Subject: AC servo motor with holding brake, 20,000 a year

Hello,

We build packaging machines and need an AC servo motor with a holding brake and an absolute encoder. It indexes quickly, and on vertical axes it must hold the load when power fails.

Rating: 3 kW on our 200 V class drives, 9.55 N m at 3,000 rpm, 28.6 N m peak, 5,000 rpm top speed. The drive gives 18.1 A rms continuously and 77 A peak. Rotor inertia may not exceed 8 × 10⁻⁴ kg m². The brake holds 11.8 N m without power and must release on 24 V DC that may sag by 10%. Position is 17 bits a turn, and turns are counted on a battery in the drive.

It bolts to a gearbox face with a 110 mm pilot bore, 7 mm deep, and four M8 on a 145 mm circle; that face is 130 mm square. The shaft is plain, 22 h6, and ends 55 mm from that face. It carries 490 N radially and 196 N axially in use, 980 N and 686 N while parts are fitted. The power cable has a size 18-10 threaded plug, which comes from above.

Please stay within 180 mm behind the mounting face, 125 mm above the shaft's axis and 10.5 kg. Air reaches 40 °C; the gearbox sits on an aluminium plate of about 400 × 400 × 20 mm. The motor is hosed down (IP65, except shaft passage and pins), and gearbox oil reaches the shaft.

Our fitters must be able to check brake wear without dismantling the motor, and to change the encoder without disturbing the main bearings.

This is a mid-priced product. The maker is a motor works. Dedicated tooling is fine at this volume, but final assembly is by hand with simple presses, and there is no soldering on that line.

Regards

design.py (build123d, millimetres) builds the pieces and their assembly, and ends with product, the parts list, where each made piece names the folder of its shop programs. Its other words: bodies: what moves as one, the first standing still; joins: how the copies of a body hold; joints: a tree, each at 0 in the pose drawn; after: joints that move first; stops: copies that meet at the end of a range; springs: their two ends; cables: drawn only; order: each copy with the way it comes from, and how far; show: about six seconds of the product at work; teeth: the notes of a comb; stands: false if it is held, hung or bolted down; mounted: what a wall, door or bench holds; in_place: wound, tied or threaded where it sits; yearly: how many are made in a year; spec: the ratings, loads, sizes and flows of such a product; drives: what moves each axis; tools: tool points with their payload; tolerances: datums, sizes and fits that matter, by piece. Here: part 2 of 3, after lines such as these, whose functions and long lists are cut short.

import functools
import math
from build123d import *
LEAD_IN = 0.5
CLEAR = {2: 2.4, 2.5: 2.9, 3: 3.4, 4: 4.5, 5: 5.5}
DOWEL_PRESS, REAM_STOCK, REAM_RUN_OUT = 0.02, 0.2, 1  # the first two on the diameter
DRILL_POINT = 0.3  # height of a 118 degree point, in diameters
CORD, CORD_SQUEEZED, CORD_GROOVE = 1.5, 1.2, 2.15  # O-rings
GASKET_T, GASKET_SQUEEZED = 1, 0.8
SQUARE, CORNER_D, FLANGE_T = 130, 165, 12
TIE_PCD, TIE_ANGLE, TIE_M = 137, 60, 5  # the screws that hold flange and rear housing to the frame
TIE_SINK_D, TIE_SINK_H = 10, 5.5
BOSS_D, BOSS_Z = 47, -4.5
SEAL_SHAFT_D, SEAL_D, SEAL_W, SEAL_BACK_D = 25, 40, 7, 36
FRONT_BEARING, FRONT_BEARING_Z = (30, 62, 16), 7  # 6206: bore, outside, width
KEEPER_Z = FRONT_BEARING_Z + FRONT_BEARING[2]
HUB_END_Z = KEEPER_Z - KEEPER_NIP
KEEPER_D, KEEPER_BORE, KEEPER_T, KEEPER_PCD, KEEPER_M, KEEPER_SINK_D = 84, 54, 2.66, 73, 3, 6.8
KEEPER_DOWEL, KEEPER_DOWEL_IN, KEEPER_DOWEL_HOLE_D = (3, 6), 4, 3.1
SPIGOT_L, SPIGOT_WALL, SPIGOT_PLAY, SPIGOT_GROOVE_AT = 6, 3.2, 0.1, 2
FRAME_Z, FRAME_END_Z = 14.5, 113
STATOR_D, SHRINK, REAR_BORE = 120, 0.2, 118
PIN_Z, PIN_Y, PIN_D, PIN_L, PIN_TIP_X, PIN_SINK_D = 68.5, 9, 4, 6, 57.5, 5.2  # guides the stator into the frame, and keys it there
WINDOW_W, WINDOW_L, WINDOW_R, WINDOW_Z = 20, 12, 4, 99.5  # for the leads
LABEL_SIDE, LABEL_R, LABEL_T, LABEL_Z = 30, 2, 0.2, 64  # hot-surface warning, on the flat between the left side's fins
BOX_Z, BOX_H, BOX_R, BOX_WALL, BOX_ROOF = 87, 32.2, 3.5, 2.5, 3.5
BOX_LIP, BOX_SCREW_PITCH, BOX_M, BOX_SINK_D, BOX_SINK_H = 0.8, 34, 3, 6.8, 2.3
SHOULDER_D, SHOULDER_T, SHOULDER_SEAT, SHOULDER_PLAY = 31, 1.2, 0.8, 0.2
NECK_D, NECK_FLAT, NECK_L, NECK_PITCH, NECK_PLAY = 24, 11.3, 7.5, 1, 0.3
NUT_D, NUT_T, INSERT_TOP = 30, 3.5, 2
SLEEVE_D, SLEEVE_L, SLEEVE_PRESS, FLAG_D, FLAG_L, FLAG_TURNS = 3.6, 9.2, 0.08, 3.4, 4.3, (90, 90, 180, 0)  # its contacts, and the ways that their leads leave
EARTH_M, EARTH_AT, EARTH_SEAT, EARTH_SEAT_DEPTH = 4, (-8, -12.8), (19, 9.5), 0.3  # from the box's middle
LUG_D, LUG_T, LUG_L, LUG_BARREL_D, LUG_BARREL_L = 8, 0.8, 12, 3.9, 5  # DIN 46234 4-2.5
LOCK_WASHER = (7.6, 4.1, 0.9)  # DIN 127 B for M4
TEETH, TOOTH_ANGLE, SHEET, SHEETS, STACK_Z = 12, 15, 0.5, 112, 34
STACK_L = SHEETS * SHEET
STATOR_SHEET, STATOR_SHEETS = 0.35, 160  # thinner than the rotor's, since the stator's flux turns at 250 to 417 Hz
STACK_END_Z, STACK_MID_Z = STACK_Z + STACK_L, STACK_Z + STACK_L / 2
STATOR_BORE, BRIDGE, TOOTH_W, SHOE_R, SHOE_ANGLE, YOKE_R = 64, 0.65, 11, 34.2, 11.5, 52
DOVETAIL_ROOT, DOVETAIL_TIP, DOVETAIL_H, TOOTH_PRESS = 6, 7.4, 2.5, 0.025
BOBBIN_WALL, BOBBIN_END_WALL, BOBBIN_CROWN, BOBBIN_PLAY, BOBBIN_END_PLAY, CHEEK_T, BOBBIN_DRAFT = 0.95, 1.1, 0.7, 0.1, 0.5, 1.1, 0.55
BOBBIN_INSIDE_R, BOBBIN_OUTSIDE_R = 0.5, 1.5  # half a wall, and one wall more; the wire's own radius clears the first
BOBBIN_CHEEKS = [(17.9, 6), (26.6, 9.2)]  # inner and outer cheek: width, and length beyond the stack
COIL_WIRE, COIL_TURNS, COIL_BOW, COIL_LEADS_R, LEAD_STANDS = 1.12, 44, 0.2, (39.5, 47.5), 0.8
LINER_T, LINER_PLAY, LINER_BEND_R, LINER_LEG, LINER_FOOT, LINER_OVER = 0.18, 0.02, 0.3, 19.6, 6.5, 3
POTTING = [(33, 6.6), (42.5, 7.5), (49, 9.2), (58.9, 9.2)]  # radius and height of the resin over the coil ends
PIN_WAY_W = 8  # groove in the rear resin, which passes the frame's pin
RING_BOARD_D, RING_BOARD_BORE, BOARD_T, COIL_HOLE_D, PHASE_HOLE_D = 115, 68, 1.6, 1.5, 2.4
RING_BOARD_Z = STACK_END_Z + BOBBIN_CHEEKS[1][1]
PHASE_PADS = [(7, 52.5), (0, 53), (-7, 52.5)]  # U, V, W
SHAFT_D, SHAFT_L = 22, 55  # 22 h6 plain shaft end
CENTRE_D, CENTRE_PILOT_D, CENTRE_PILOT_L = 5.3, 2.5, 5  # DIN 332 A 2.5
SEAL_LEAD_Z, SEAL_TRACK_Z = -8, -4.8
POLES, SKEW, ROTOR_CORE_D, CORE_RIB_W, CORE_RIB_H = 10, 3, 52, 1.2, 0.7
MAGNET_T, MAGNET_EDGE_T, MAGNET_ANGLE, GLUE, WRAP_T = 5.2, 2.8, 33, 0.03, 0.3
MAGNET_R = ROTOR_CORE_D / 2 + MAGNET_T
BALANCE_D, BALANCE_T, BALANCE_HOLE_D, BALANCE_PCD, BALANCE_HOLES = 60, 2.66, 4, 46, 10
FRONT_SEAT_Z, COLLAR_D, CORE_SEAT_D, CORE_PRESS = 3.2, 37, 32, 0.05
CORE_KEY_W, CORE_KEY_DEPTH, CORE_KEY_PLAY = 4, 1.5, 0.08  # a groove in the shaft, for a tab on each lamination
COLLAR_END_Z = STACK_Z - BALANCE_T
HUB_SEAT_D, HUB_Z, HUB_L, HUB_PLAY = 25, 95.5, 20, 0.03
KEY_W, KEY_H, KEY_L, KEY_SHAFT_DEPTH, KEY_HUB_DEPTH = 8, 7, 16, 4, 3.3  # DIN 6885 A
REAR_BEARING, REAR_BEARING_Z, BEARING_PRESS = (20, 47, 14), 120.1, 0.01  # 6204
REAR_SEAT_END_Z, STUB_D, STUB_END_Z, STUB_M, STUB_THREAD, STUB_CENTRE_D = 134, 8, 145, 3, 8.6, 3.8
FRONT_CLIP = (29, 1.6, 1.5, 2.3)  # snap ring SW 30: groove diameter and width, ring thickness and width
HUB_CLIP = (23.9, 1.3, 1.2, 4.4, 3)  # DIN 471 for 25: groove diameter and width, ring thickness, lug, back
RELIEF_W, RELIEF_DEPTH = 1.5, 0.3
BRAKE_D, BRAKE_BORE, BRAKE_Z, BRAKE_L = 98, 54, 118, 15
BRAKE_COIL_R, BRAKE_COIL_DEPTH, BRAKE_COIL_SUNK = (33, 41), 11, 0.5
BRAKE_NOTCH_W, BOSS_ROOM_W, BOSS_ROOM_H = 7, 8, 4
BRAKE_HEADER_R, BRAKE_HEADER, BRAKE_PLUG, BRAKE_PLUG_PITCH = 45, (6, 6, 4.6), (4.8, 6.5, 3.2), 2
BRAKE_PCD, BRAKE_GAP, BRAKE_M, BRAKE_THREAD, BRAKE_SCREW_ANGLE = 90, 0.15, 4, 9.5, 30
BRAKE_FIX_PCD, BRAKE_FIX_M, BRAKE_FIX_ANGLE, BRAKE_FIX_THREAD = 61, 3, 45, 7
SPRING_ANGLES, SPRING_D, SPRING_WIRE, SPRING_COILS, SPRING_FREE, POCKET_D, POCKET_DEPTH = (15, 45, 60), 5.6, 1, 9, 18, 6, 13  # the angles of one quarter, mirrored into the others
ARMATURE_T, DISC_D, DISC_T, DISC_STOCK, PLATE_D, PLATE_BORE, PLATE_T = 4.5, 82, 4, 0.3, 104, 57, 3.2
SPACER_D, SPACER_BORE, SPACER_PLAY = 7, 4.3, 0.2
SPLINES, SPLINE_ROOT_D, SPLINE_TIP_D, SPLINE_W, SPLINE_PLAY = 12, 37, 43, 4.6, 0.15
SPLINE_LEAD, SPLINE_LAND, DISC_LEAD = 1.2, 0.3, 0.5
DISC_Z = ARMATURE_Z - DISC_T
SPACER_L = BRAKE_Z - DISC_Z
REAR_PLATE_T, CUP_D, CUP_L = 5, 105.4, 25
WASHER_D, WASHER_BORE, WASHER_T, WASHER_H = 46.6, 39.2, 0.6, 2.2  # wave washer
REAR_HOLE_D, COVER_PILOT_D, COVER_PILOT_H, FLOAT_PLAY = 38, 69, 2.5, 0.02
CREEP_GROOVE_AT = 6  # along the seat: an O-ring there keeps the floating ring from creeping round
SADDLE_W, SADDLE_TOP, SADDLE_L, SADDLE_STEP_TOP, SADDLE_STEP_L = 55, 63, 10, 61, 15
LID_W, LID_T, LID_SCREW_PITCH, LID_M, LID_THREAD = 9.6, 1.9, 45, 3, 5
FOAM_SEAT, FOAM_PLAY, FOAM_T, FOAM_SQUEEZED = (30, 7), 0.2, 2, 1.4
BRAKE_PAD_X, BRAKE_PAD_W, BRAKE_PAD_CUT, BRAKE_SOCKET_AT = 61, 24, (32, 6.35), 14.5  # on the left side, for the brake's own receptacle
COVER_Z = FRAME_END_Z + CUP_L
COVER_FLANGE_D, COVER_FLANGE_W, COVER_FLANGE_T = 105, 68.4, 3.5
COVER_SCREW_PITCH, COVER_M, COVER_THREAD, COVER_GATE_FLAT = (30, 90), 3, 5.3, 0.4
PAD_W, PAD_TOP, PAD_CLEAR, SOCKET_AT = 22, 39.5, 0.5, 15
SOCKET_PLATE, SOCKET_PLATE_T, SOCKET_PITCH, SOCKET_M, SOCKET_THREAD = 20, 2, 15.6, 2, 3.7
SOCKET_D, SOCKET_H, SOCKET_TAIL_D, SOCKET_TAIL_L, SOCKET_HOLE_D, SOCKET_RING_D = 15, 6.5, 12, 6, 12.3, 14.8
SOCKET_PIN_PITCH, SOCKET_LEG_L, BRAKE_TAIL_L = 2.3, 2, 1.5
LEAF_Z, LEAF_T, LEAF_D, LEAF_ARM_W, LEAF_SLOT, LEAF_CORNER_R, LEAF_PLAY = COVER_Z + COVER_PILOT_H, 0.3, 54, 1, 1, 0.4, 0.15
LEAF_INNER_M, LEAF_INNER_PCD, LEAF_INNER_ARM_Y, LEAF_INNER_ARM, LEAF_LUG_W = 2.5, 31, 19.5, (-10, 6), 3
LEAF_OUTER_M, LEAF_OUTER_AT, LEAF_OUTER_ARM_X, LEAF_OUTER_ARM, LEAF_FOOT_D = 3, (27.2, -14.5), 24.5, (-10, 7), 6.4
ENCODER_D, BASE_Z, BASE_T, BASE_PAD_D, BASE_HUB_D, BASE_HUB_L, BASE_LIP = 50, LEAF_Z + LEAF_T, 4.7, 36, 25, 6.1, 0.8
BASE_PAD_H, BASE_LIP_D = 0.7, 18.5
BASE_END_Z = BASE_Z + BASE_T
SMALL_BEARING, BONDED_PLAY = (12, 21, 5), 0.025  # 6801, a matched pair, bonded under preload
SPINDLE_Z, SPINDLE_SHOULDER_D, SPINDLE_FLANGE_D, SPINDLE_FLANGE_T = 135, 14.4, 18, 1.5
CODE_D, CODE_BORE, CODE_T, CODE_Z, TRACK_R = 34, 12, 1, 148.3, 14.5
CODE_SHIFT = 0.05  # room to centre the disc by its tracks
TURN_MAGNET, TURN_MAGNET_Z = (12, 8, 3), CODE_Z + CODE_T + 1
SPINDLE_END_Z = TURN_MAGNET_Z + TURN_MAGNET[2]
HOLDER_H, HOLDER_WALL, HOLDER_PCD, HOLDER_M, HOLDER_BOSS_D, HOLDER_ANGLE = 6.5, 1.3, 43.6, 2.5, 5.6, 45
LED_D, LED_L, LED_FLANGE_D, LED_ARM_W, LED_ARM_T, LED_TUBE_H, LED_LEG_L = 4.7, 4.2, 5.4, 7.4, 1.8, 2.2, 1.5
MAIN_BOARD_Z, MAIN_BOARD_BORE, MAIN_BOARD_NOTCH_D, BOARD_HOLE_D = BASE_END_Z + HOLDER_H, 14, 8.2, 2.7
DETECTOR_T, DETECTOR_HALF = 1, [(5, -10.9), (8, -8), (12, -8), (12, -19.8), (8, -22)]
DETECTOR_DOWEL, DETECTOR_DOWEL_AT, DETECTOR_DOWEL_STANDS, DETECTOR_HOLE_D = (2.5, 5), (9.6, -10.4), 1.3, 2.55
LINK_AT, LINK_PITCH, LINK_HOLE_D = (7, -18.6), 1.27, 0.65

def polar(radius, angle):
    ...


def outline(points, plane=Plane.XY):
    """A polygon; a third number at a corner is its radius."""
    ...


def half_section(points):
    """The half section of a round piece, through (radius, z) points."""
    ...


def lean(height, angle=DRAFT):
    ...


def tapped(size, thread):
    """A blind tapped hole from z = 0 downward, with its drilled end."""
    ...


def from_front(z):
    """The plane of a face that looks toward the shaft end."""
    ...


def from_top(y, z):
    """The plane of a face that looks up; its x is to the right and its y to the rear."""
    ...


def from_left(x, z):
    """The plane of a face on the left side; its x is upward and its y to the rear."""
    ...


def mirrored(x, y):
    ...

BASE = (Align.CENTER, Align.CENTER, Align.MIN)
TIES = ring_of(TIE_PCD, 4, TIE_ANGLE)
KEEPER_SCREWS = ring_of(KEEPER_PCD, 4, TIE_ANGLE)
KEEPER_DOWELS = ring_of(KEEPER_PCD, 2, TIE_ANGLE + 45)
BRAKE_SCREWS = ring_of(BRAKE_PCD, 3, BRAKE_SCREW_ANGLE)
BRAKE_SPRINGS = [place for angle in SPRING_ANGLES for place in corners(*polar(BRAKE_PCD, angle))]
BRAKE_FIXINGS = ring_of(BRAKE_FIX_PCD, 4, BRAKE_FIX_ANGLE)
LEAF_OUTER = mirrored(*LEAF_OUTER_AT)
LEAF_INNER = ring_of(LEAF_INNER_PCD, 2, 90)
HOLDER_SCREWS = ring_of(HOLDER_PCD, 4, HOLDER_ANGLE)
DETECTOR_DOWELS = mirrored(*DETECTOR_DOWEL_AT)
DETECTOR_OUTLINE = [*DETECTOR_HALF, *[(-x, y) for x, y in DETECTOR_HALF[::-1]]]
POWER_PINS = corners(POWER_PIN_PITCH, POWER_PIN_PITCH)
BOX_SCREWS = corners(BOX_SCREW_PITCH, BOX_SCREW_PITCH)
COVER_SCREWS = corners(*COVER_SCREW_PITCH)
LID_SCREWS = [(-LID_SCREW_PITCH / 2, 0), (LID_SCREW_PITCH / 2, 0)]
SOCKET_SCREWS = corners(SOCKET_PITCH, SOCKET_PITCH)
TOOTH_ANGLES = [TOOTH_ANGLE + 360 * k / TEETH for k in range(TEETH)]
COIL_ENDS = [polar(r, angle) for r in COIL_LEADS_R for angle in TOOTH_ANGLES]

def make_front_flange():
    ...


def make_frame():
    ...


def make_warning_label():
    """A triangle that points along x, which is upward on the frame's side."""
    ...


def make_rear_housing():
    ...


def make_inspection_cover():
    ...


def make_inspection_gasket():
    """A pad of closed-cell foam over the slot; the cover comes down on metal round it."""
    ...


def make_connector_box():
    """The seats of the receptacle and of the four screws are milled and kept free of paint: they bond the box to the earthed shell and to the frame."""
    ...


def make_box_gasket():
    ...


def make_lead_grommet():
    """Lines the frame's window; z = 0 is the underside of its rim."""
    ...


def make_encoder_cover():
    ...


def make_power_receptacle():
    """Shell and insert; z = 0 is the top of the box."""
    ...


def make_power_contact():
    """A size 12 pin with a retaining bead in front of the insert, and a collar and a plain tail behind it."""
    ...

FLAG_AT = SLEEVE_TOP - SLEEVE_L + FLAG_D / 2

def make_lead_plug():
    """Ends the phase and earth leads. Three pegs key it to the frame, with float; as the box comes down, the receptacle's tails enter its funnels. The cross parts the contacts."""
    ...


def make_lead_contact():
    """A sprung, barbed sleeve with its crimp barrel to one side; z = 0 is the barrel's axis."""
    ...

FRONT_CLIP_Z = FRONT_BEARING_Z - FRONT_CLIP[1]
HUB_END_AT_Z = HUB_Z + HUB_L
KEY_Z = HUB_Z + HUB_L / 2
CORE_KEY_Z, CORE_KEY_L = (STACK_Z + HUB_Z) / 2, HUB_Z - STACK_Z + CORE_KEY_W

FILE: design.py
SHAFT_STEPS = [  # diameter, from, to
    (SHAFT_D - 0.01, -SHAFT_L, SEAL_LEAD_Z), (SEAL_SHAFT_D, SEAL_TRACK_Z, FRONT_SEAT_Z), (FRONT_BEARING[0] + BEARING_PRESS, FRONT_SEAT_Z, KEEPER_Z),
    (COLLAR_D, KEEPER_Z, COLLAR_END_Z), (CORE_SEAT_D + CORE_PRESS, COLLAR_END_Z, HUB_Z), (HUB_SEAT_D - HUB_PLAY, HUB_Z, REAR_BEARING_Z),
    (REAR_BEARING[0] + BEARING_PRESS, REAR_BEARING_Z, REAR_SEAT_END_Z), (STUB_D - HUB_PLAY, REAR_SEAT_END_Z, STUB_END_Z)]
SHAFT_GROOVES = [  # diameter, from, width: two for circlips, then the reliefs for the grinding wheel
    (FRONT_CLIP[0], FRONT_CLIP_Z, FRONT_CLIP[1]), (HUB_CLIP[0], HUB_END_AT_Z, HUB_CLIP[1]),
    (FRONT_BEARING[0] - 2 * RELIEF_DEPTH, KEEPER_Z - RELIEF_W, RELIEF_W), (SEAL_SHAFT_D - 2 * RELIEF_DEPTH, FRONT_SEAT_Z - RELIEF_W, RELIEF_W),
    *[(round(d) - 2 * RELIEF_DEPTH, start, RELIEF_W) for d, start, _ in SHAFT_STEPS[4:]]]


def shaft_profile(grind=0):
    """The shaft's outline from tip to stub; each step has a lead-in at the end that parts pass over."""
    points = []
    for k, (d, start, end) in enumerate(SHAFT_STEPS):
        stock = 0 if d == COLLAR_D else grind
        r, lead = d / 2 + stock, LEAD_IN + stock
        first = [(r - lead, start), (r, start + lead)] if k in (0, 2, 3) else [(r, start)]
        last = [(r, end - lead), (r - lead, end)] if k >= 3 else [(r, end)]
        points += first + last
    return points


def make_shaft():
    steep = math.tan(math.radians(60))
    cone = (CENTRE_D - CENTRE_PILOT_D) / 2 * steep
    with BuildPart() as shaft:
        revolve(half_section([(0, CENTRE_PILOT_L + CENTRE_PILOT_D * DRILL_POINT - SHAFT_L), (CENTRE_PILOT_D / 2, CENTRE_PILOT_L - SHAFT_L), (CENTRE_PILOT_D / 2, cone - SHAFT_L),
                         (CENTRE_D / 2, -SHAFT_L), *shaft_profile(), (STUB_CENTRE_D / 2, STUB_END_Z), (0, STUB_END_Z - STUB_CENTRE_D / 2 * steep)]), Axis.Z)
        for d, start, width in SHAFT_GROOVES:
            revolve(half_section([(d / 2, start), (d / 2 + 1, start), (d / 2 + 1, start + width), (d / 2, start + width)]), Axis.Z, mode=Mode.SUBTRACT)
        with BuildSketch(from_top(HUB_SEAT_D / 2, KEY_Z)):
            SlotOverall(KEY_L, KEY_W, rotation=90)
        extrude(amount=-KEY_SHAFT_DEPTH, mode=Mode.SUBTRACT)
        with BuildSketch(from_top(CORE_SEAT_D / 2 - CORE_KEY_DEPTH, CORE_KEY_Z)):
            SlotOverall(CORE_KEY_L, CORE_KEY_W, rotation=90)
        extrude(amount=2 * CORE_KEY_DEPTH, mode=Mode.SUBTRACT)
        with Locations((0, 0, STUB_END_Z)):
            add(tapped(STUB_M, STUB_THREAD), mode=Mode.SUBTRACT)
    return shaft.part


def rotor_lamination_outline():
    """Ribs between the magnets set their pitch. They stand half the skew off the tab in the bore, so a pack that is turned over gives the whole skew."""
    with BuildSketch() as sketch:
        Circle(ROTOR_CORE_D / 2)
        with PolarLocations(ROTOR_CORE_D / 2, POLES, 180 / POLES - SKEW / 2):
            RectangleRounded(2 * CORE_RIB_H, CORE_RIB_W, 0.25)
        Circle(CORE_SEAT_D / 2, mode=Mode.SUBTRACT)
        with Locations((0, CORE_SEAT_D / 2 - CORE_KEY_DEPTH + 0.2)):
            RectangleRounded(CORE_KEY_W - CORE_KEY_PLAY, 2 * CORE_KEY_DEPTH, 0.25, align=(Align.CENTER, Align.MIN))
    return sketch.sketch


def make_rotor_lamination():
    with BuildPart() as lamination:
        extrude(rotor_lamination_outline(), SHEET)
    return lamination.part


def make_magnet():
    """Crowned, so that the field is nearly sinusoidal."""
    seat, half = ROTOR_CORE_D / 2 + GLUE, MAGNET_ANGLE / 2
    with BuildPart() as magnet:
        with BuildSketch():
            with BuildLine():
                inner = ThreePointArc(polar(seat, -half), polar(seat, 0), polar(seat, half))
                outer = ThreePointArc(polar(seat + MAGNET_EDGE_T, -half), polar(MAGNET_R, 0), polar(seat + MAGNET_EDGE_T, half))
                Line(inner @ 0, outer @ 0)
                Line(inner @ 1, outer @ 1)
            make_face()
        extrude(amount=STACK_L / 2, dir=(0, 0, 1))
    return magnet.part


def tube(outside, bore, length):
    with BuildPart() as ring:
        with BuildSketch():
            Circle(outside / 2)
            Circle(bore / 2, mode=Mode.SUBTRACT)
        extrude(amount=length)
    return ring.part


def make_magnet_wrap():
    return tube(2 * (MAGNET_R + WRAP_T), 2 * MAGNET_R, STACK_L)


def make_balance_ring():
    """The holes take balancing putty."""
    with BuildPart() as ring:
        add(tube(BALANCE_D, CORE_SEAT_D, BALANCE_T))
        with PolarLocations(BALANCE_PCD / 2, BALANCE_HOLES):
            Hole(BALANCE_HOLE_D / 2)
    return ring.part


def make_bearing_keeper():
    with BuildPart() as keeper:
        add(tube(KEEPER_D, KEEPER_BORE, KEEPER_T))
        with Locations(*[(x, y, KEEPER_T) for x, y in KEEPER_SCREWS]):
            CounterSinkHole(CLEAR[KEEPER_M] / 2, KEEPER_SINK_D / 2, counter_sink_angle=90)
        with Locations(*KEEPER_DOWELS):
            Hole(KEEPER_DOWEL_HOLE_D / 2)
    return keeper.part


# ================================================================ stator
def dovetail(root):
    return [(root, -DOVETAIL_ROOT / 2), (root + DOVETAIL_H, -DOVETAIL_TIP / 2, 0.5), (root + DOVETAIL_H, DOVETAIL_TIP / 2, 0.5), (root, DOVETAIL_ROOT / 2)]


def round_the_stator(points):
    """One tooth's points, drawn along x, repeated at every tooth."""
    return [(*tuple(Vector(x, y).rotate(Axis.Z, angle))[:2], *radius) for angle in TOOTH_ANGLES for x, y, *radius in points]


@functools.cache
def tooth_lamination_outline():
    """Twelve teeth, held together by thin bridges between their shoes."""
    flank = [(*polar(STATOR_BORE / 2 + BRIDGE, SHOE_ANGLE), 0.3), (SHOE_R, TOOTH_W / 2), (YOKE_R + TOOTH_PRESS, TOOTH_W / 2)]
    with BuildSketch() as sketch:
        add(outline(round_the_stator([*[(x, -y, *radius) for x, y, *radius in flank], *dovetail(YOKE_R + TOOTH_PRESS), *flank[::-1]])))
        Circle(STATOR_BORE / 2, mode=Mode.SUBTRACT)
    return sketch.sketch


def make_tooth_lamination():
    with BuildPart() as lamination:
        extrude(tooth_lamination_outline(), STATOR_SHEET)
    return lamination.part


@functools.cache
def yoke_lamination_outline():
    corner = YOKE_R * math.tan(math.pi / TEETH)
    with BuildSketch() as sketch:
        Circle((STATOR_D + SHRINK) / 2)
        add(outline(round_the_stator([*dovetail(YOKE_R), (YOKE_R, corner)])), mode=Mode.SUBTRACT)
        with Locations((0.2 - PIN_TIP_X, PIN_Y)):  # notch for the frame's pin
            RectangleRounded(2 * PIN_D, PIN_D + 0.2, 0.4, align=(Align.MAX, Align.CENTER), mode=Mode.SUBTRACT)
    return sketch.sketch


def make_yoke_lamination():
    with BuildPart() as lamination:
        extrude(yoke_lamination_outline(), STATOR_SHEET)
    return lamination.part


BOBBIN_R = SHOE_R + BOBBIN_PLAY
LINER_ROOM = LINER_T + 2 * LINER_PLAY
BOBBIN_H = YOKE_R - LINER_ROOM - BOBBIN_R
BOBBIN_HALF = (TOOTH_W / 2 + BOBBIN_PLAY + BOBBIN_WALL, STACK_L / 2 + BOBBIN_END_PLAY + BOBBIN_END_WALL)


def bobbin_tube():
    (x, y), r = BOBBIN_HALF, BOBBIN_OUTSIDE_R
    return outline([(x, y, r), (0, y + BOBBIN_CROWN, 10), (-x, y, r), (-x, -y, r), (0, -y - BOBBIN_CROWN, 10), (x, -y, r)])


def bobbin_cheeks():
    """The two cheeks as plain plates; z runs outward along the tooth, y along the shaft."""
    with BuildPart() as cheeks:
        for (width, beyond), z in zip(BOBBIN_CHEEKS, (0, BOBBIN_H - CHEEK_T)):
            with BuildSketch(Plane.XY.offset(z)):
                RectangleRounded(width, STACK_L + 2 * beyond, beyond - 1)
            extrude(amount=CHEEK_T)
    return cheeks.part


def tube_rims(builder):
    """The edges in which the bobbin's tube meets the two ends of the winding's channel."""
    rim = bobbin_tube().wire()
    return [edge for edge in builder.edges() if abs((edge @ 0).Z - (edge @ 1).Z) < CHEEK_T and rim.distance_to(tuple(edge @ 0.5)[:2]) < 1e-3]


def make_bobbin():
    wide = BOBBIN_CHEEKS[1][0]
    low, high, rise = CHEEK_T, BOBBIN_H - CHEEK_T, lean(wide, BOBBIN_DRAFT)
    with BuildPart() as bobbin:
        add(bobbin_cheeks())
        extrude(half_section([(0, low), (wide, low - rise), (wide, high + rise), (0, high), (-wide, high + rise), (-wide, low - rise)]), STACK_L, both=True, mode=Mode.SUBTRACT)
        extrude(bobbin_tube(), BOBBIN_H)
        fillet(tube_rims(bobbin), BOBBIN_INSIDE_R)
        with BuildSketch(Plane.XY.offset(BOBBIN_H / 2)):  # the tooth's passage, cored from both ends
            RectangleRounded(TOOTH_W + 2 * BOBBIN_PLAY, STACK_L + 2 * BOBBIN_END_PLAY, BOBBIN_INSIDE_R)
        extrude(amount=BOBBIN_H / 2, both=True, taper=-BOBBIN_DRAFT, mode=Mode.SUBTRACT)
    return bobbin.part


@functools.cache
def winding():
    """The room that a coil's turns fill."""
    with BuildPart() as room:
        for z in (CHEEK_T, BOBBIN_H - CHEEK_T):
            half = (BOBBIN_R + z) * math.tan(math.pi / TEETH) - LINER_T - LINER_PLAY - COIL_BOW
            build = half - BOBBIN_HALF[0]
            with BuildSketch(Plane.XY.offset(z)):
                RectangleRounded(2 * half, 2 * (BOBBIN_HALF[1] + BOBBIN_CROWN + build), build + 1.5)
        loft()
    return room.part


def make_coil():
    with BuildPart() as coil:
        add(winding())
        with BuildSketch(Plane.XZ.offset(-STACK_L / 2)):  # its two ends
            with Locations(*[(0, r - BOBBIN_R) for r in COIL_LEADS_R]):
                Circle(COIL_WIRE / 2)
        extrude(amount=-(BOBBIN_CHEEKS[1][1] + BOARD_T + LEAD_STANDS))
        extrude(bobbin_tube(), BOBBIN_H, mode=Mode.SUBTRACT)
        fillet(tube_rims(coil), COIL_WIRE / 2)
    return coil.part


LINER_ANGLE = 90 - 180 / TEETH  # between its foot and its leg
LINER_L = STACK_L + 2 * LINER_OVER


def make_slot_liner():
    """Folded round one side of a coil: the foot lies along x, between the bobbin's cheek and the yoke, and the leg parts the coil from its neighbour."""
    leg, across, inset = polar(LINER_LEG, LINER_ANGLE), polar(LINER_T, LINER_ANGLE - 90), LINER_T / math.tan(math.radians(LINER_ANGLE / 2))
    with BuildPart() as liner:
        extrude(outline([(0, 0, LINER_BEND_R + LINER_T), (LINER_FOOT, 0), (LINER_FOOT, LINER_T), (inset, LINER_T, LINER_BEND_R), (leg[0] + across[0], leg[1] + across[1]), leg]),
                LINER_L / 2, both=True)
    return liner.part


LINER_CORNER = (YOKE_R - LINER_PLAY, (YOKE_R - LINER_PLAY) * math.tan(math.pi / TEETH) - LINER_PLAY / math.cos(math.pi / TEETH))
IN_SLOTS = [Rot(0, 0, angle) * Plane((LINER_CORNER[0], side * LINER_CORNER[1], 0), x_dir=(0, -side, 0), z_dir=(0, 0, -side)).location for angle in TOOTH_ANGLES for side in (1, -1)]
ON_TOOTH = [Rot(0, 0, angle) * Plane((BOBBIN_R, 0, 0), x_dir=(0, 1, 0), z_dir=(1, 0, 0)).location for angle in TOOTH_ANGLES]


def potting(leads):
    """Resin cast round the coil ends; z = 0 is the stack's end."""
    middle, corner, (back, across) = Pos(0, 0, -STACK_L / 2), YOKE_R / math.cos(math.pi / TEETH), polar(LINER_FOOT + 0.1, LINER_ANGLE)
    liner_tips = [(corner - back, across), (corner - LINER_LEG - 0.1, CHEEK_T)]
    with BuildPart() as resin:
        revolve(half_section([(POTTING[0][0], 0), *POTTING, (POTTING[-1][0], 0)]), Axis.Z)
        for shape in (bobbin_cheeks(), winding()):
            add([middle * place * shape for place in ON_TOOTH], mode=Mode.SUBTRACT)
        with BuildSketch():  # the ends of each slot's two liners
            with PolarLocations(0, TEETH):
                add(outline([(corner, 0), *liner_tips, *[(x, -y) for x, y in liner_tips[::-1]]]))
        extrude(amount=LINER_OVER, mode=Mode.SUBTRACT)
        if leads:
            with Locations(*COIL_ENDS):
                Hole(COIL_WIRE / 2)
            with Locations((0.3 - PIN_TIP_X, PIN_Y)):
                Box(PIN_L, PIN_WAY_W, POTTING[-1][1], align=(Align.MAX, Align.CENTER, Align.MIN), mode=Mode.SUBTRACT)
    return resin.part


def make_front_potting():
    return potting(False)


def make_rear_potting():
    return potting(True)


def make_connection_board():
    """Joins the coils in pairs, and the pairs into three phases and a star point."""
    with BuildPart() as board:
        add(tube(RING_BOARD_D, RING_BOARD_BORE, BOARD_T))
        with Locations(*COIL_ENDS):
            Hole(COIL_HOLE_D / 2)
        with Locations(*PHASE_PADS):
            Hole(PHASE_HOLE_D / 2)
    return board.part


# ================================================================ brake
BRAKE_BODY = [(BRAKE_BORE / 2, 0), (BRAKE_D / 2 - LEAD_IN, 0), (BRAKE_D / 2, LEAD_IN), (BRAKE_D / 2, BRAKE_L - 2 * LEAD_IN), (BRAKE_D / 2 - 2 * LEAD_IN, BRAKE_L),
              (BRAKE_BORE / 2 + LEAD_IN, BRAKE_L), (BRAKE_BORE / 2, BRAKE_L - LEAD_IN)]


def make_brake_body():
    """The magnet's iron; z = 0 is the pole face."""
    with BuildPart() as body:
        revolve(half_section(BRAKE_BODY), Axis.Z)
        add(tube(2 * BRAKE_COIL_R[1], 2 * BRAKE_COIL_R[0], BRAKE_COIL_DEPTH), mode=Mode.SUBTRACT)
        with Locations((BRAKE_COIL_R[0] + 2, 0)):  # seat of the coil's header, a quarter turn from the feeler's slot
            Box(BRAKE_D / 4, BRAKE_NOTCH_W, BRAKE_COIL_DEPTH, align=(Align.MIN, Align.CENTER, Align.MIN), mode=Mode.SUBTRACT)
        with BuildSketch(Plane.XY.offset(BRAKE_L)):  # room for the rear housing's four bosses, which clock the brake
            with Locations(*[(x, y + math.copysign(BOSS_ROOM_W / 2, y)) for x, y in COVER_SCREWS]):
                SlotCenterToCenter(BOSS_ROOM_W, BOSS_ROOM_W, rotation=90)
        extrude(amount=-BOSS_ROOM_H, mode=Mode.SUBTRACT)
        with Locations(*BRAKE_SPRINGS):
            Cylinder(POCKET_D / 2, POCKET_DEPTH, align=BASE, mode=Mode.SUBTRACT)
        with Locations(*[Pos(x, y) * from_front(0).location for x, y in BRAKE_SCREWS]):
            add(tapped(BRAKE_M, BRAKE_THREAD), mode=Mode.SUBTRACT)
        with Locations(*[(x, y, BRAKE_L) for x, y in BRAKE_FIXINGS]):
            add(tapped(BRAKE_FIX_M, BRAKE_FIX_THREAD), mode=Mode.SUBTRACT)
    return body.part


def make_brake_coil():
    return tube(2 * (BRAKE_COIL_R[1] - 0.1), 2 * (BRAKE_COIL_R[0] + 0.1), BRAKE_COIL_DEPTH - BRAKE_COIL_SUNK)


def make_brake_spring():
    return tube(SPRING_D, SPRING_D - 2 * SPRING_WIRE, POCKET_DEPTH + BRAKE_GAP)


def armature_outline():
    """Three notches slide on the spacers and carry the braking torque."""
    notch = SPACER_D + SPACER_PLAY
    with BuildSketch() as sketch:
        Circle(BRAKE_D / 2)
        with PolarLocations(BRAKE_PCD / 2 + notch, 3, BRAKE_SCREW_ANGLE):
            SlotCenterToCenter(2 * notch, notch, mode=Mode.SUBTRACT)
        fillet(sketch.vertices().filter_by(lambda corner: math.hypot(corner.X, corner.Y) > BRAKE_D / 2 - 0.1 and abs(corner.Y) > 1), 1)
        Circle(BRAKE_BORE / 2, mode=Mode.SUBTRACT)
    return sketch.sketch


def make_armature():
    with BuildPart() as armature:
        extrude(armature_outline(), ARMATURE_T)
    return armature.part


def make_brake_plate():
    with BuildPart() as plate:
        add(tube(PLATE_D, PLATE_BORE, PLATE_T))
        with Locations(*BRAKE_SCREWS):
            Hole(CLEAR[BRAKE_M] / 2)
    return plate.part


def make_brake_spacer():
    return tube(SPACER_D, SPACER_BORE, SPACER_L)


def spline_outline(play=0):
    with BuildSketch() as sketch:
        with PolarLocations(SPLINE_ROOT_D / 2, SPLINES):
            Rectangle(SPLINE_TIP_D - SPLINE_ROOT_D + 2 * play, SPLINE_W + 2 * play)
        Circle(SPLINE_ROOT_D / 2 + play)
        fillet(sketch.vertices(), 0.5)
    return sketch.sketch


def spline_lead(play, height):
    """The teeth, closing in at 45 degrees on tips and flanks."""
    with BuildPart() as teeth:
        with BuildSketch():
            with PolarLocations(SPLINE_TIP_D / 2 + play, SPLINES):
                Rectangle(SPLINE_TIP_D - SPLINE_ROOT_D + 2 * play, SPLINE_W + 2 * play, align=(Align.MAX, Align.CENTER))
        extrude(amount=height, taper=45)
    return teeth.part


def disc_moulding():
    """The friction disc before it is faced to thickness. Its splines have a lead-in at the front, which meets the hub first."""
    thickness = DISC_T + 2 * DISC_STOCK
    with BuildPart() as disc:
        with Locations((0, 0, -DISC_STOCK)):
            Cone(DISC_D / 2, DISC_D / 2 - lean(thickness), thickness, align=BASE)
        extrude(Pos(0, 0, -DISC_STOCK) * spline_outline(SPLINE_PLAY), thickness, taper=0.6, mode=Mode.SUBTRACT)
        mouth = SPLINE_PLAY + DISC_LEAD + DISC_STOCK
        with Locations((0, 0, -DISC_STOCK)):
            add(spline_lead(mouth, mouth + 0.3), mode=Mode.SUBTRACT)
            Cone(SPLINE_ROOT_D / 2 + mouth, SPLINE_ROOT_D / 2, mouth, align=BASE, mode=Mode.SUBTRACT)
    return disc.part


def make_friction_disc():
    with BuildPart() as disc:
        add(disc_moulding())
        Cylinder(DISC_D, DISC_T, align=BASE, mode=Mode.INTERSECT)
    return disc.part


def hub_bore(d):
    with BuildSketch() as sketch:
        Circle(d / 2)
        RectangleRounded(KEY_W + 0.04, HUB_SEAT_D / 2 + KEY_HUB_DEPTH, 0.25, align=(Align.CENTER, Align.MIN))
    return sketch.sketch


def hub_compact(bore):
    """The splines have a lead-in at the rear, where the friction disc comes on; it lies beyond the disc's place."""
    foot = HUB_L - SPLINE_LEAD
    with BuildPart() as hub:
        extrude(spline_outline(), foot)
        with Locations((0, 0, foot)):
            Cylinder(SPLINE_ROOT_D / 2, SPLINE_LEAD, align=BASE)
            add(spline_lead(-SPLINE_LAND, SPLINE_LEAD))
        extrude(hub_bore(bore), HUB_L, mode=Mode.SUBTRACT)
    return hub.part


def make_brake_hub():
    return hub_compact(HUB_SEAT_D)


# ================================================================ encoder
def leaf_outline():
    """A stator coupling. Two slender arms along x join the base's ring to a frame, and two along y join the frame to the housing's feet:
    it gives across the shaft (25 N/mm) and along it, and is stiff only in turning (370 N m a radian)."""
    (inner_end, inner_root), (outer_end, outer_root) = LEAF_INNER_ARM, LEAF_OUTER_ARM
    reach, edge = 2 * LEAF_INNER_ARM_Y + LEAF_ARM_W, LEAF_OUTER_ARM_X - LEAF_ARM_W / 2
    with BuildSketch() as sketch:
        Circle(LEAF_D / 2)
        Circle(BASE_PAD_D / 2 + LEAF_SLOT, mode=Mode.SUBTRACT)
        with Locations((inner_end, 0)):
            Rectangle(inner_root - inner_end + LEAF_LUG_W + LEAF_SLOT, reach + 2 * LEAF_SLOT, align=(Align.MIN, Align.CENTER), mode=Mode.SUBTRACT)
        with Locations(*mirrored(edge - LEAF_SLOT + LEAF_D / 2, outer_root)):
            Rectangle(LEAF_D, LEAF_D, align=(Align.CENTER, Align.MAX), mode=Mode.SUBTRACT)
        Circle(BASE_PAD_D / 2)
        with Locations((inner_root, 0)):
            Rectangle(LEAF_LUG_W, reach, align=(Align.MIN, Align.CENTER))
        with Locations((inner_end, LEAF_INNER_ARM_Y), (inner_end, -LEAF_INNER_ARM_Y)):
            Rectangle(inner_root - inner_end, LEAF_ARM_W, align=(Align.MIN, Align.CENTER))
        with Locations(*mirrored(LEAF_OUTER_ARM_X, outer_end)):
            Rectangle(LEAF_ARM_W, outer_root - outer_end, align=(Align.CENTER, Align.MIN))
        with Locations(*mirrored(LEAF_OUTER_AT[0], outer_end)):
            Rectangle(LEAF_FOOT_D, outer_end - LEAF_OUTER_AT[1], align=(Align.CENTER, Align.MAX))
        with Locations(*LEAF_OUTER):
            Circle(LEAF_FOOT_D / 2)
        fillet(sketch.vertices().filter_by(lambda corner: abs(corner.Y - LEAF_OUTER_AT[1]) > 0.01), LEAF_CORNER_R)
        Circle((BASE_HUB_D + LEAF_PLAY) / 2, mode=Mode.SUBTRACT)
        with Locations(*LEAF_OUTER):
            Circle(CLEAR[LEAF_OUTER_M] / 2, mode=Mode.SUBTRACT)
        with Locations(*LEAF_INNER):
            Circle(CLEAR[LEAF_INNER_M] / 2, mode=Mode.SUBTRACT)
    return sketch.sketch


def make_encoder_leaf():
    with BuildPart() as leaf:
        extrude(leaf_outline(), LEAF_T)
    return leaf.part


BASE_OUTSIDE = [(BASE_HUB_D / 2 - LEAD_IN, -BASE_HUB_L), (BASE_HUB_D / 2, LEAD_IN - BASE_HUB_L), (BASE_HUB_D / 2, 0), (BASE_PAD_D / 2, 0), (BASE_PAD_D / 2, BASE_PAD_H),
                (ENCODER_D / 2, BASE_PAD_H), (ENCODER_D / 2, BASE_T)]
BASE_SEAT_R = (SMALL_BEARING[1] + BONDED_PLAY) / 2
BASE_SEAT = [(BASE_SEAT_R + 0.3, BASE_T), (BASE_SEAT_R, BASE_T - 0.3), (BASE_SEAT_R, BASE_LIP - BASE_HUB_L), (BASE_LIP_D / 2, BASE_LIP - BASE_HUB_L),
             (BASE_LIP_D / 2, -BASE_HUB_L)]


def make_encoder_base():
    with BuildPart() as base:
        revolve(half_section([*BASE_OUTSIDE, *BASE_SEAT]), Axis.Z)
        with Locations(*HOLDER_SCREWS):
            Hole(HOLDER_M / 2)
        with Locations(*LEAF_INNER):
            Hole(LEAF_INNER_M / 2)
        with Locations(*DETECTOR_DOWELS):
            Hole((DETECTOR_DOWEL[0] - DOWEL_PRESS) / 2)
    return base.part


def spindle_profile():
    """From the open end: bearing seat, shoulder, the disc's flange and seat, the magnet's seat."""
    seat, disc, magnet = (SMALL_BEARING[0] - BONDED_PLAY) / 2, CODE_BORE / 2 - CODE_SHIFT, TURN_MAGNET[1] / 2 - GLUE
    points = [(seat - 0.3, SPINDLE_Z), (seat, SPINDLE_Z + 0.3), (seat, BASE_END_Z), (SPINDLE_SHOULDER_D / 2, BASE_END_Z), (SPINDLE_SHOULDER_D / 2, CODE_Z - SPINDLE_FLANGE_T),
              (SPINDLE_FLANGE_D / 2, CODE_Z - SPINDLE_FLANGE_T), (SPINDLE_FLANGE_D / 2, CODE_Z), (disc, CODE_Z), (disc, TURN_MAGNET_Z - 0.3), (disc - 0.3, TURN_MAGNET_Z),
              (magnet, TURN_MAGNET_Z), (magnet, SPINDLE_END_Z - 0.3), (magnet - 0.3, SPINDLE_END_Z)]
    return [(r, z - SPINDLE_Z) for r, z in points]

def make_encoder_spindle():
    hole, floor = CLEAR[STUB_M] / 2, STUB_END_Z - SPINDLE_Z
    with BuildPart() as spindle:
        revolve(half_section([*spindle_profile(), (hole, SPINDLE_END_Z - SPINDLE_Z), (hole, floor), (STUB_D / 2, floor), (STUB_D / 2, 0.3), (STUB_D / 2 + 0.3, 0)]), Axis.Z)
    return spindle.part


def make_code_disc():
    return tube(CODE_D, CODE_BORE, CODE_T)


def make_led_holder():
    """A dust ring round the disc that carries the main board and holds the LED over the track."""
    r, slope, arm = ENCODER_D / 2, lean(HOLDER_H, 1), HOLDER_H - LED_ARM_T
    with BuildPart() as holder:
        revolve(half_section([(r - HOLDER_WALL + slope, 0), (r - slope, 0), (r, HOLDER_H), (r - HOLDER_WALL, HOLDER_H)]), Axis.Z)
        with Locations(*HOLDER_SCREWS):
            Cone(HOLDER_BOSS_D / 2 - slope, HOLDER_BOSS_D / 2, HOLDER_H, align=BASE)
            Cone(CLEAR[HOLDER_M] / 2 + slope, CLEAR[HOLDER_M] / 2, HOLDER_H, align=BASE, mode=Mode.SUBTRACT)
        with BuildSketch(Plane.XY.offset(arm)):
            with Locations((0, -TRACK_R)):
                Circle(LED_ARM_W / 2)
                Rectangle(LED_ARM_W, r - TRACK_R - HOLDER_WALL / 2, align=(Align.CENTER, Align.MAX))
        extrude(amount=LED_ARM_T)
        with Locations((0, -TRACK_R, HOLDER_H)):
            Cone(LED_ARM_W / 2 - 0.1, LED_ARM_W / 2 - 0.2, LED_TUBE_H, align=BASE)
        with Locations((0, -TRACK_R, arm)):
            Cone(LED_D / 2 + GLUE, LED_D / 2 + GLUE + 0.06, LED_ARM_T + LED_TUBE_H, align=BASE, mode=Mode.SUBTRACT)
    return holder.part


def make_led():
    """TO-46 can with a collimating lens; z = 0 is the flange's seat, and it shines toward -z."""
    with BuildPart() as led:
        revolve(half_section([(0, -LED_L), (LED_D / 2, -LED_L, 1.5), (LED_D / 2, 0), (LED_FLANGE_D / 2, 0), (LED_FLANGE_D / 2, 0.4), (0, 0.4)]), Axis.Z)
        with Locations(*LED_LEGS):
            Cylinder(0.25, LED_LEG_L, align=BASE)
    return led.part


LED_LEGS = [(0, -1.27), (0, 1.27)]
LINK_PINS = [(LINK_AT[0] + (column - 1.5) * LINK_PITCH, LINK_AT[1] + (row - 0.5) * LINK_PITCH) for column in range(4) for row in range(2)]


def make_detector_board():
    """Two dowels in the base set its array on the disc's tracks."""
    with BuildPart() as board:
        extrude(outline(DETECTOR_OUTLINE), DETECTOR_T)
        with Locations(*DETECTOR_DOWELS):
            Hole(DETECTOR_HOLE_D / 2)
    return board.part


def make_main_board():
    with BuildPart() as board:
        add(tube(ENCODER_D, MAIN_BOARD_BORE, BOARD_T))
        with Locations((0, -TRACK_R)):
            Hole(MAIN_BOARD_NOTCH_D / 2)
        with Locations(*HOLDER_SCREWS):
            Hole(BOARD_HOLE_D / 2)
        with Locations(*LINK_PINS):
            Hole(LINK_HOLE_D / 2)
    return board.part


def make_board_link():
    """A 2 x 4 stacking header from the detector board up through the main board."""
    height = HOLDER_H - DETECTOR_T
    with BuildPart() as link:
        with Locations(LINK_AT):
            Box(4 * LINK_PITCH, 3, height, align=BASE)
        with Locations(*LINK_PINS):
            Box(0.4, 0.4, height + BOARD_T + LEAD_STANDS, align=BASE)
    return link.part


def make_plug(header, size):
    """As it sits in its header, whose mouth looks toward +y; a rib keys it."""
    with BuildPart() as plug:
        with Locations((0, 1 - header[1] / 2, header[2] / 2)):
            Box(*size, align=(Align.CENTER, Align.MIN, Align.CENTER))
            Box(1, size[1], header[2] / 2, align=(Align.CENTER, Align.MIN, Align.MIN))
    return plug.part


def make_header(size, plug):
    with BuildPart() as header:
        Box(*size, align=BASE)
        add(make_plug(size, plug), mode=Mode.SUBTRACT)
    return header.part


SOCKET_PINS = [((k - (count - 1) / 2) * SOCKET_PIN_PITCH, row * SOCKET_PIN_PITCH) for row, count in ((0, 4), (1, 3), (-1, 3)) for k in range(count)]
BRAKE_PINS = mirrored(SOCKET_PIN_PITCH / 2, 0)


def make_small_receptacle(pins, tail):
    """The encoder's and the brake's: one shell, with inserts that don't take each other's plugs."""
    with BuildPart() as receptacle:
        with BuildSketch():
            RectangleRounded(SOCKET_PLATE, SOCKET_PLATE, 2)
            with Locations(*SOCKET_SCREWS):
                Circle(CLEAR[SOCKET_M] / 2, mode=Mode.SUBTRACT)
        extrude(amount=SOCKET_PLATE_T)
        r, top = SOCKET_D / 2, SOCKET_PLATE_T + SOCKET_H
        revolve(half_section([(0, -tail), (SOCKET_TAIL_D / 2, -tail), (SOCKET_TAIL_D / 2, 0), (r, 0), (r, top - 4), (r - 0.6, top - 4), (r - 0.6, top - 2.5), (r, top - 2.5),
                         (r, top - 0.5), (r - 0.5, top), (r - 1.5, top), (r - 1.5, SOCKET_PLATE_T + 1), (0, SOCKET_PLATE_T + 1)]), Axis.Z)
        with Locations((0, r - 1.5, SOCKET_PLATE_T)):  # polarising key
            Box(1.6, 1.6, SOCKET_H - 1, align=BASE)
        with Locations(*[(x, y, -tail - SOCKET_LEG_L) for x, y in pins]):
            Cylinder(0.4, tail + SOCKET_LEG_L + top - 1.5, align=BASE)
    return receptacle.part


# ================================================================ standard parts
HEADS = {  # diameter, height and socket or recess across
    "ISO4762": {3: (5.5, 3, 2.5), 5: (8.5, 5, 4)}, "ISO7380": {4: (7.6, 2.2, 2.5), 5: (9.5, 2.75, 3)}, "ISO10642": {3: (6.72, 1.86, 2)},
    "ISO7045": {2: (4, 1.6, 2), 2.5: (5, 2.1, 2.8), 3: (5.6, 2.4, 3), 4: (8, 3.1, 4.3)}}


@functools.cache
def make_screw(standard, size, length):
    d, h, drive = HEADS[standard][size]
    head = {"ISO4762": [(size / 2, 0), (d / 2, 0), (d / 2, 0.9 * h), (0.45 * d, h), (0, h)],
            "ISO7380": [(size / 2, 0), (d / 2, 0), (d / 2, 0.15 * h), (0.4 * d, 0.6 * h), (0.21 * d, h), (0, h)],
            "ISO7045": [(size / 2, 0), (d / 2, 0), (d / 2, 0.45 * h), (0.43 * d, 0.78 * h), (0.29 * d, h), (0, h)],
            "ISO10642": [(size / 2, -h), (d / 2, 0), (0, 0)]}[standard]
    with BuildPart() as screw:
        revolve(half_section([(0, -length), (0.38 * size, -length), (size / 2, 0.12 * size - length), *head]), Axis.Z)
        with BuildSketch(Plane.XY.offset(head[-1][1])):
            if standard == "ISO7045":
                Rectangle(drive, drive / 5)
                Rectangle(drive / 5, drive)
            else:
                RegularPolygon(drive / 2, 6, major_radius=False)
        extrude(amount=-0.55 * h, mode=Mode.SUBTRACT)
    return screw.part


def race_d(bore, outside):
    return bore + 0.32 * (outside - bore)


def ball_row(bore, outside, width, play=0):
    """The room that a bearing's balls sweep."""
    with BuildPart() as row:
        with Locations((0, 0, width / 2)):
            Torus((bore + outside) / 4, 0.15 * (outside - bore) + play)
    return row.part


def make_inner_ring(bore, outside, width):
    with BuildPart() as ring:
        add(tube(race_d(bore, outside), bore, width))
        add(ball_row(bore, outside, width, 0.04), mode=Mode.SUBTRACT)
    return ring.part


def make_outer_ring(bore, outside, width):
    """With its seals, and with its balls, which run in the inner ring's groove."""
    with BuildPart() as ring:
        add(tube(outside, race_d(bore, outside) + 0.5, width))
        chamfer(ring.edges().filter_by(GeomType.CIRCLE).sort_by(SortBy.RADIUS)[-2:], 0.3)
        add(ball_row(bore, outside, width))
    return ring.part


def make_o_ring(bore, cord):
    """Round in section, at the diameter to which its groove stretches it."""
    with BuildPart() as ring:
        Torus((bore + cord) / 2, cord / 2)
    return ring.part


def make_oil_seal():
    """The closed side lies on z = 0, and the open side with the spring faces the oil; the lip is drawn as it sits on the shaft."""
    r, h, w = SEAL_SHAFT_D / 2, (SEAL_D - SEAL_SHAFT_D) / 2, SEAL_W
    case = [(0.93, 0), (1, 0.1), (1, 0.9), (0.93, 1), (0.76, 1), (0.72, 0.95), (0.72, 0.28)]
    lips = [(0.3, 0.28), (0.25, 0.42), (0.3, 0.56), (0.3, 0.76), (0.36, 0.8), (0.36, 0.88), (0.3, 0.95), (0.23, 0.95), (0, 0.72), (0.205, 0.28), (0.22, 0)]
    with BuildPart() as seal:
        with BuildSketch(Plane.XZ):
            add(outline([*[(r + a * h, b * w) for a, b in case], *[(r + a * w, b * w) for a, b in lips]]))
            with Locations((r + 0.34 * w, 0.66 * w)):
                Circle(0.07 * w)  # garter spring
        revolve(axis=Axis.Z)
    return seal.part


def make_wave_washer():
    """Three waves, at its working height."""
    wave = (WASHER_H - WASHER_T) / 2
    edges = [Edge.make_spline([(*polar(d / 2, angle), wave + wave * math.cos(math.radians(3 * angle))) for angle in range(0, 360, 10)], periodic=True) for d in (WASHER_BORE, WASHER_D)]
    with BuildPart() as washer:
        extrude(Face.make_surface_from_curves(*edges), amount=WASHER_T, dir=(0, 0, 1))
    return washer.part


def make_circlip(groove, _, thickness, lug, back):
    inner, gap, wide, hole = groove / 2, 4.2, 4, 2
    across = (gap + wide) / 2
    with BuildPart() as ring:
        with BuildSketch() as flat:
            with Locations((0, 0.2 * back)):
                Circle(inner + 0.8 * back)
            with Locations((-across, -0.6 * inner), (across, -0.6 * inner)):
                Rectangle(wide, inner + lug, align=(Align.CENTER, Align.MAX))
            Circle(inner + lug, mode=Mode.INTERSECT)
            Circle(inner, mode=Mode.SUBTRACT)
            Rectangle(gap, inner + 2 * lug, align=(Align.CENTER, Align.MAX), mode=Mode.SUBTRACT)
            fillet(flat.vertices(), 0.15 * back)
            down = math.sqrt((inner + lug - hole) ** 2 - across**2)
            with Locations((-across, -down), (across, -down)):
                Circle(hole / 2, mode=Mode.SUBTRACT)
        extrude(amount=thickness)
    return ring.part


def make_snap_ring(groove, _, thickness, width):
    """Without lugs, so that it passes the flange's throat, spread over the shaft."""
    with BuildPart() as ring:
        add(tube(groove + 2 * width, groove, thickness))
        Box(4, groove, thickness, align=(Align.CENTER, Align.MAX, Align.MIN), mode=Mode.SUBTRACT)
    return ring.part


def make_key():
    with BuildPart() as key:
        with BuildSketch():
            SlotOverall(KEY_L, KEY_W, rotation=90)
        extrude(amount=KEY_H)
        chamfer(key.edges().group_by(Axis.Z)[0] + key.edges().group_by(Axis.Z)[-1], 0.3)
    return key.part


def make_dowel(d, length):
    with BuildPart() as pin:
        Cylinder(d / 2, length, align=BASE)
        chamfer(pin.edges().filter_by(GeomType.CIRCLE), d / 10)
    return pin.part


def make_turn_magnet():
    return tube(*TURN_MAGNET)


def make_receptacle_nut():
    with BuildPart() as nut:
        add(tube(NUT_D, NECK_D, NUT_T))
        with PolarLocations(NUT_D / 2, 4):
            Box(2.4, 3, NUT_T, align=BASE, mode=Mode.SUBTRACT)
    return nut.part


def make_earth_lug():
    with BuildPart() as lug:
        with BuildSketch():
            Circle(LUG_D / 2)
            Rectangle(LUG_L - LUG_BARREL_L + 0.5, LUG_BARREL_D - LUG_T, align=(Align.MIN, Align.CENTER))
            Circle(CLEAR[EARTH_M] / 2, mode=Mode.SUBTRACT)
        extrude(amount=LUG_T)
        with Locations(Plane.YZ.offset(LUG_L - LUG_BARREL_L)):
            with Locations((0, LUG_BARREL_D / 2 + GLUE)):
                add(tube(LUG_BARREL_D, LUG_BARREL_D - 2 * LUG_T, LUG_BARREL_L))
    return lug.part


def make_earth_washer():
    """Pressed flat, as it sits."""
    with BuildPart() as washer:
        add(tube(*LOCK_WASHER))
        Box(LOCK_WASHER[0], 0.4, LOCK_WASHER[2], align=(Align.MAX, Align.CENTER, Align.MIN), mode=Mode.SUBTRACT)
    return washer.part


# ================================================================ places
MOTOR = Plane((0, 0, SQUARE / 2), x_dir=(-1, 0, 0), z_dir=(0, 1, 0)).location
FRAME_TOP = Pos(0, BOX_Z, SQUARE)
BOX_FOOT = FRAME_TOP * Pos(0, 0, GASKET_SQUEEZED)
BOX_TOP = BOX_FOOT * Pos(0, 0, BOX_H)
LID = MOTOR * from_top(SADDLE_TOP, BRAKE_Z).location
SOCKET = MOTOR * from_top(PAD_TOP, COVER_Z + SOCKET_AT).location
BRAKE_SOCKET = MOTOR * from_left(BRAKE_PAD_X, FRAME_END_Z + BRAKE_SOCKET_AT).location
EARTH = FRAME_TOP * Pos(*EARTH_AT, -EARTH_SEAT_DEPTH)
LEAD_CONTACTS = [FRAME_TOP * Pos(x, y, FLAG_AT) * Rot(0, 0, turn) for (x, y), turn in zip(POWER_PINS, FLAG_TURNS)]  # W, V, U, earth
FORWARD = Rot(0, 180, 0)
BRAKE_CONNECTOR = MOTOR * Pos(BRAKE_HEADER_R, 0, BRAKE_Z + BRAKE_COIL_DEPTH) * FORWARD * Rot(0, 0, 90)
SHEET_Z = [STACK_Z + k * SHEET for k in range(SHEETS)]
STATOR_SHEET_Z = [STACK_Z + k * STACK_L / STATOR_SHEETS for k in range(STATOR_SHEETS)]
GROOVE_MIDDLE = SPIGOT_GROOVE_AT + CORD_GROOVE / 2
PLATE_Z = DISC_Z - PLATE_T
MAIN_TOP_Z = MAIN_BOARD_Z + BOARD_T
LED_Z = MAIN_BOARD_Z + LED_TUBE_H


def at(z, x=0, y=0):
    return MOTOR * Pos(x, y, z)


def row_turn(z):
    """The rear half of the rotor is turned against the front half, to cancel cogging."""
    return SKEW / 2 if z >= STACK_MID_Z else -SKEW / 2


if __name__ == "__main__":
    tooth, yoke, core, magnet = make_tooth_lamination(), make_yoke_lamination(), make_rotor_lamination(), make_magnet()
    bobbin, coil, liner, balance_ring = make_bobbin(), make_coil(), make_slot_liner(), make_balance_ring()
    spring, spacer, power_contact, lead_contact = make_brake_spring(), make_brake_spacer(), make_power_contact(), make_lead_contact()
    small_inner, small_outer = make_inner_ring(*SMALL_BEARING), make_outer_ring(*SMALL_BEARING)
    assembly = Compound(children=[
        at(FRAME_Z) * make_frame(),  # Frame-1
        at(0) * make_front_flange(),  # Front flange-1
        at(FRAME_END_Z) * make_rear_housing(),  # Rear housing-1
        at(COVER_Z) * make_encoder_cover(),  # Encoder cover-1
        MOTOR * from_left(SQUARE / 2, LABEL_Z).location * make_warning_label(),  # Warning label-1
        *[at(TIE_SINK_H, x, y) * FORWARD * make_screw("ISO4762", TIE_M, 20) for x, y in TIES],  # Flange screw
        *[at(FRAME_END_Z + REAR_PLATE_T, x, y) * make_screw("ISO7380", TIE_M, 16) for x, y in TIES],  # Housing screw
        *[at(COVER_Z + COVER_FLANGE_T, x, y) * make_screw("ISO4762", COVER_M, 8) for x, y in COVER_SCREWS],  # Cover screw
        at(FRAME_Z + GROOVE_MIDDLE) * make_o_ring(STATOR_D - CORD - CORD_SQUEEZED, CORD),  # Flange O-ring-1
        at(FRAME_END_Z - GROOVE_MIDDLE) * make_o_ring(REAR_BORE - CORD - CORD_SQUEEZED, CORD),  # Housing O-ring-1
        at(COVER_Z + CORD_SQUEEZED / 2) * make_o_ring(COVER_PILOT_D, CORD),  # Cover O-ring-1
        at(BOSS_Z + SEAL_W) * FORWARD * make_oil_seal(),  # Oil seal-1
        LID * Pos(0, 0, -FOAM_SQUEEZED) * make_inspection_gasket(),  # Inspection gasket-1
        LID * make_inspection_cover(),  # Inspection cover-1
        *[LID * Pos(x, y, LID_T) * make_screw("ISO7045", LID_M, 6) for x, y in LID_SCREWS],  # Inspection screw
        FRAME_TOP * Pos(0, WINDOW_Z - BOX_Z) * make_lead_grommet(),  # Lead grommet-1
        FRAME_TOP * make_box_gasket(),  # Box gasket-1
        BOX_FOOT * make_connector_box(),  # Connector box-1
        *[BOX_TOP * Pos(x, y, -BOX_SINK_H) * make_screw("ISO7045", BOX_M, 35) for x, y in BOX_SCREWS],  # Box screw
        BOX_TOP * make_power_receptacle(),  # Power receptacle-1
        *[BOX_TOP * Pos(x, y) * power_contact for x, y in POWER_PINS],  # Power contact
        FRAME_TOP * make_lead_plug(),  # Lead plug-1
        *[place * lead_contact for place in LEAD_CONTACTS],  # Lead contact
        BOX_TOP * Pos(0, 0, -SHOULDER_SEAT - CORD_SQUEEZED / 2) * make_o_ring(NECK_D, CORD),  # Power O-ring-1
        BOX_TOP * Pos(0, 0, -BOX_ROOF - NUT_T) * make_receptacle_nut(),  # Receptacle nut-1
        EARTH * make_earth_lug(),  # Earth lug-1
        EARTH * Pos(0, 0, LUG_T) * make_earth_washer(),  # Earth washer-1
        EARTH * Pos(0, 0, LUG_T + LOCK_WASHER[2]) * make_screw("ISO7045", EARTH_M, 6),  # Earth screw-1
        *[at(z) * tooth for z in STATOR_SHEET_Z],  # Tooth lamination
        *[at(z) * yoke for z in STATOR_SHEET_Z],  # Yoke lamination
        *[at(STACK_MID_Z) * place * bobbin for place in ON_TOOTH],  # Bobbin
        *[at(STACK_MID_Z) * place * coil for place in ON_TOOTH],  # Coil
        *[at(STACK_MID_Z) * place * liner for place in IN_SLOTS],  # Slot liner
        at(STACK_Z) * FORWARD * make_front_potting(),  # Front potting-1
        at(STACK_END_Z) * make_rear_potting(),  # Rear potting-1
        at(RING_BOARD_Z) * make_connection_board(),  # Connection board-1
        at(PIN_Z, -PIN_TIP_X, PIN_Y) * Rot(0, -90, 0) * make_dowel(PIN_D, PIN_L),  # Stator pin-1
        at(0) * make_shaft(),  # Shaft-1
        *[(at(z) if z < STACK_MID_Z else at(z + SHEET) * FORWARD) * core for z in SHEET_Z],  # Rotor lamination
        *[at(z) * Rot(0, 0, row_turn(z) + 360 * k / POLES) * magnet for z in (STACK_Z, STACK_MID_Z) for k in range(POLES)],  # Magnet
        at(STACK_Z) * make_magnet_wrap(),  # Magnet wrap-1
        *[at(z) * balance_ring for z in (COLLAR_END_Z, STACK_END_Z)],  # Balance ring
        at(FRONT_BEARING_Z) * make_inner_ring(*FRONT_BEARING),  # Front inner ring-1
        at(FRONT_BEARING_Z) * make_outer_ring(*FRONT_BEARING),  # Front outer ring-1
        at(FRONT_BEARING_Z - FRONT_CLIP[2]) * make_snap_ring(*FRONT_CLIP),  # Bearing circlip-1
        at(KEEPER_Z) * make_bearing_keeper(),  # Bearing keeper-1
        *[at(HUB_END_Z - KEEPER_DOWEL_IN, x, y) * make_dowel(*KEEPER_DOWEL) for x, y in KEEPER_DOWELS],  # Keeper dowel
        *[at(KEEPER_Z + KEEPER_T - 0.04, x, y) * make_screw("ISO10642", KEEPER_M, 10) for x, y in KEEPER_SCREWS],  # Keeper screw
        at(REAR_BEARING_Z) * make_inner_ring(*REAR_BEARING),  # Rear inner ring-1
        at(REAR_BEARING_Z) * make_outer_ring(*REAR_BEARING),  # Rear outer ring-1
        at(REAR_BEARING_Z + REAR_BEARING[2]) * make_wave_washer(),  # Wave washer-1
        at(REAR_BEARING_Z + CREEP_GROOVE_AT + CORD_GROOVE / 2) * make_o_ring(REAR_BEARING[1] - CORD + CORD_SQUEEZED, CORD),  # Bearing O-ring-1
        MOTOR * from_top(HUB_SEAT_D / 2 - KEY_SHAFT_DEPTH, KEY_Z).location * make_key(),  # Key-1
        at(HUB_Z) * make_brake_hub(),  # Brake hub-1
        at(HUB_END_AT_Z) * make_circlip(*HUB_CLIP),  # Hub circlip-1
        at(BRAKE_Z) * make_brake_body(),  # Brake body-1
        at(BRAKE_Z + BRAKE_COIL_SUNK) * make_brake_coil(),  # Brake coil-1
        BRAKE_CONNECTOR * make_header(BRAKE_HEADER, BRAKE_PLUG),  # Brake header-1
        BRAKE_CONNECTOR * make_plug(BRAKE_HEADER, BRAKE_PLUG),  # Brake plug-1
        BRAKE_SOCKET * make_small_receptacle(BRAKE_PINS, BRAKE_TAIL_L),  # Brake receptacle-1
        BRAKE_SOCKET * Pos(0, 0, -GASKET_SQUEEZED / 2) * make_o_ring(SOCKET_TAIL_D, 1),  # Brake O-ring-1
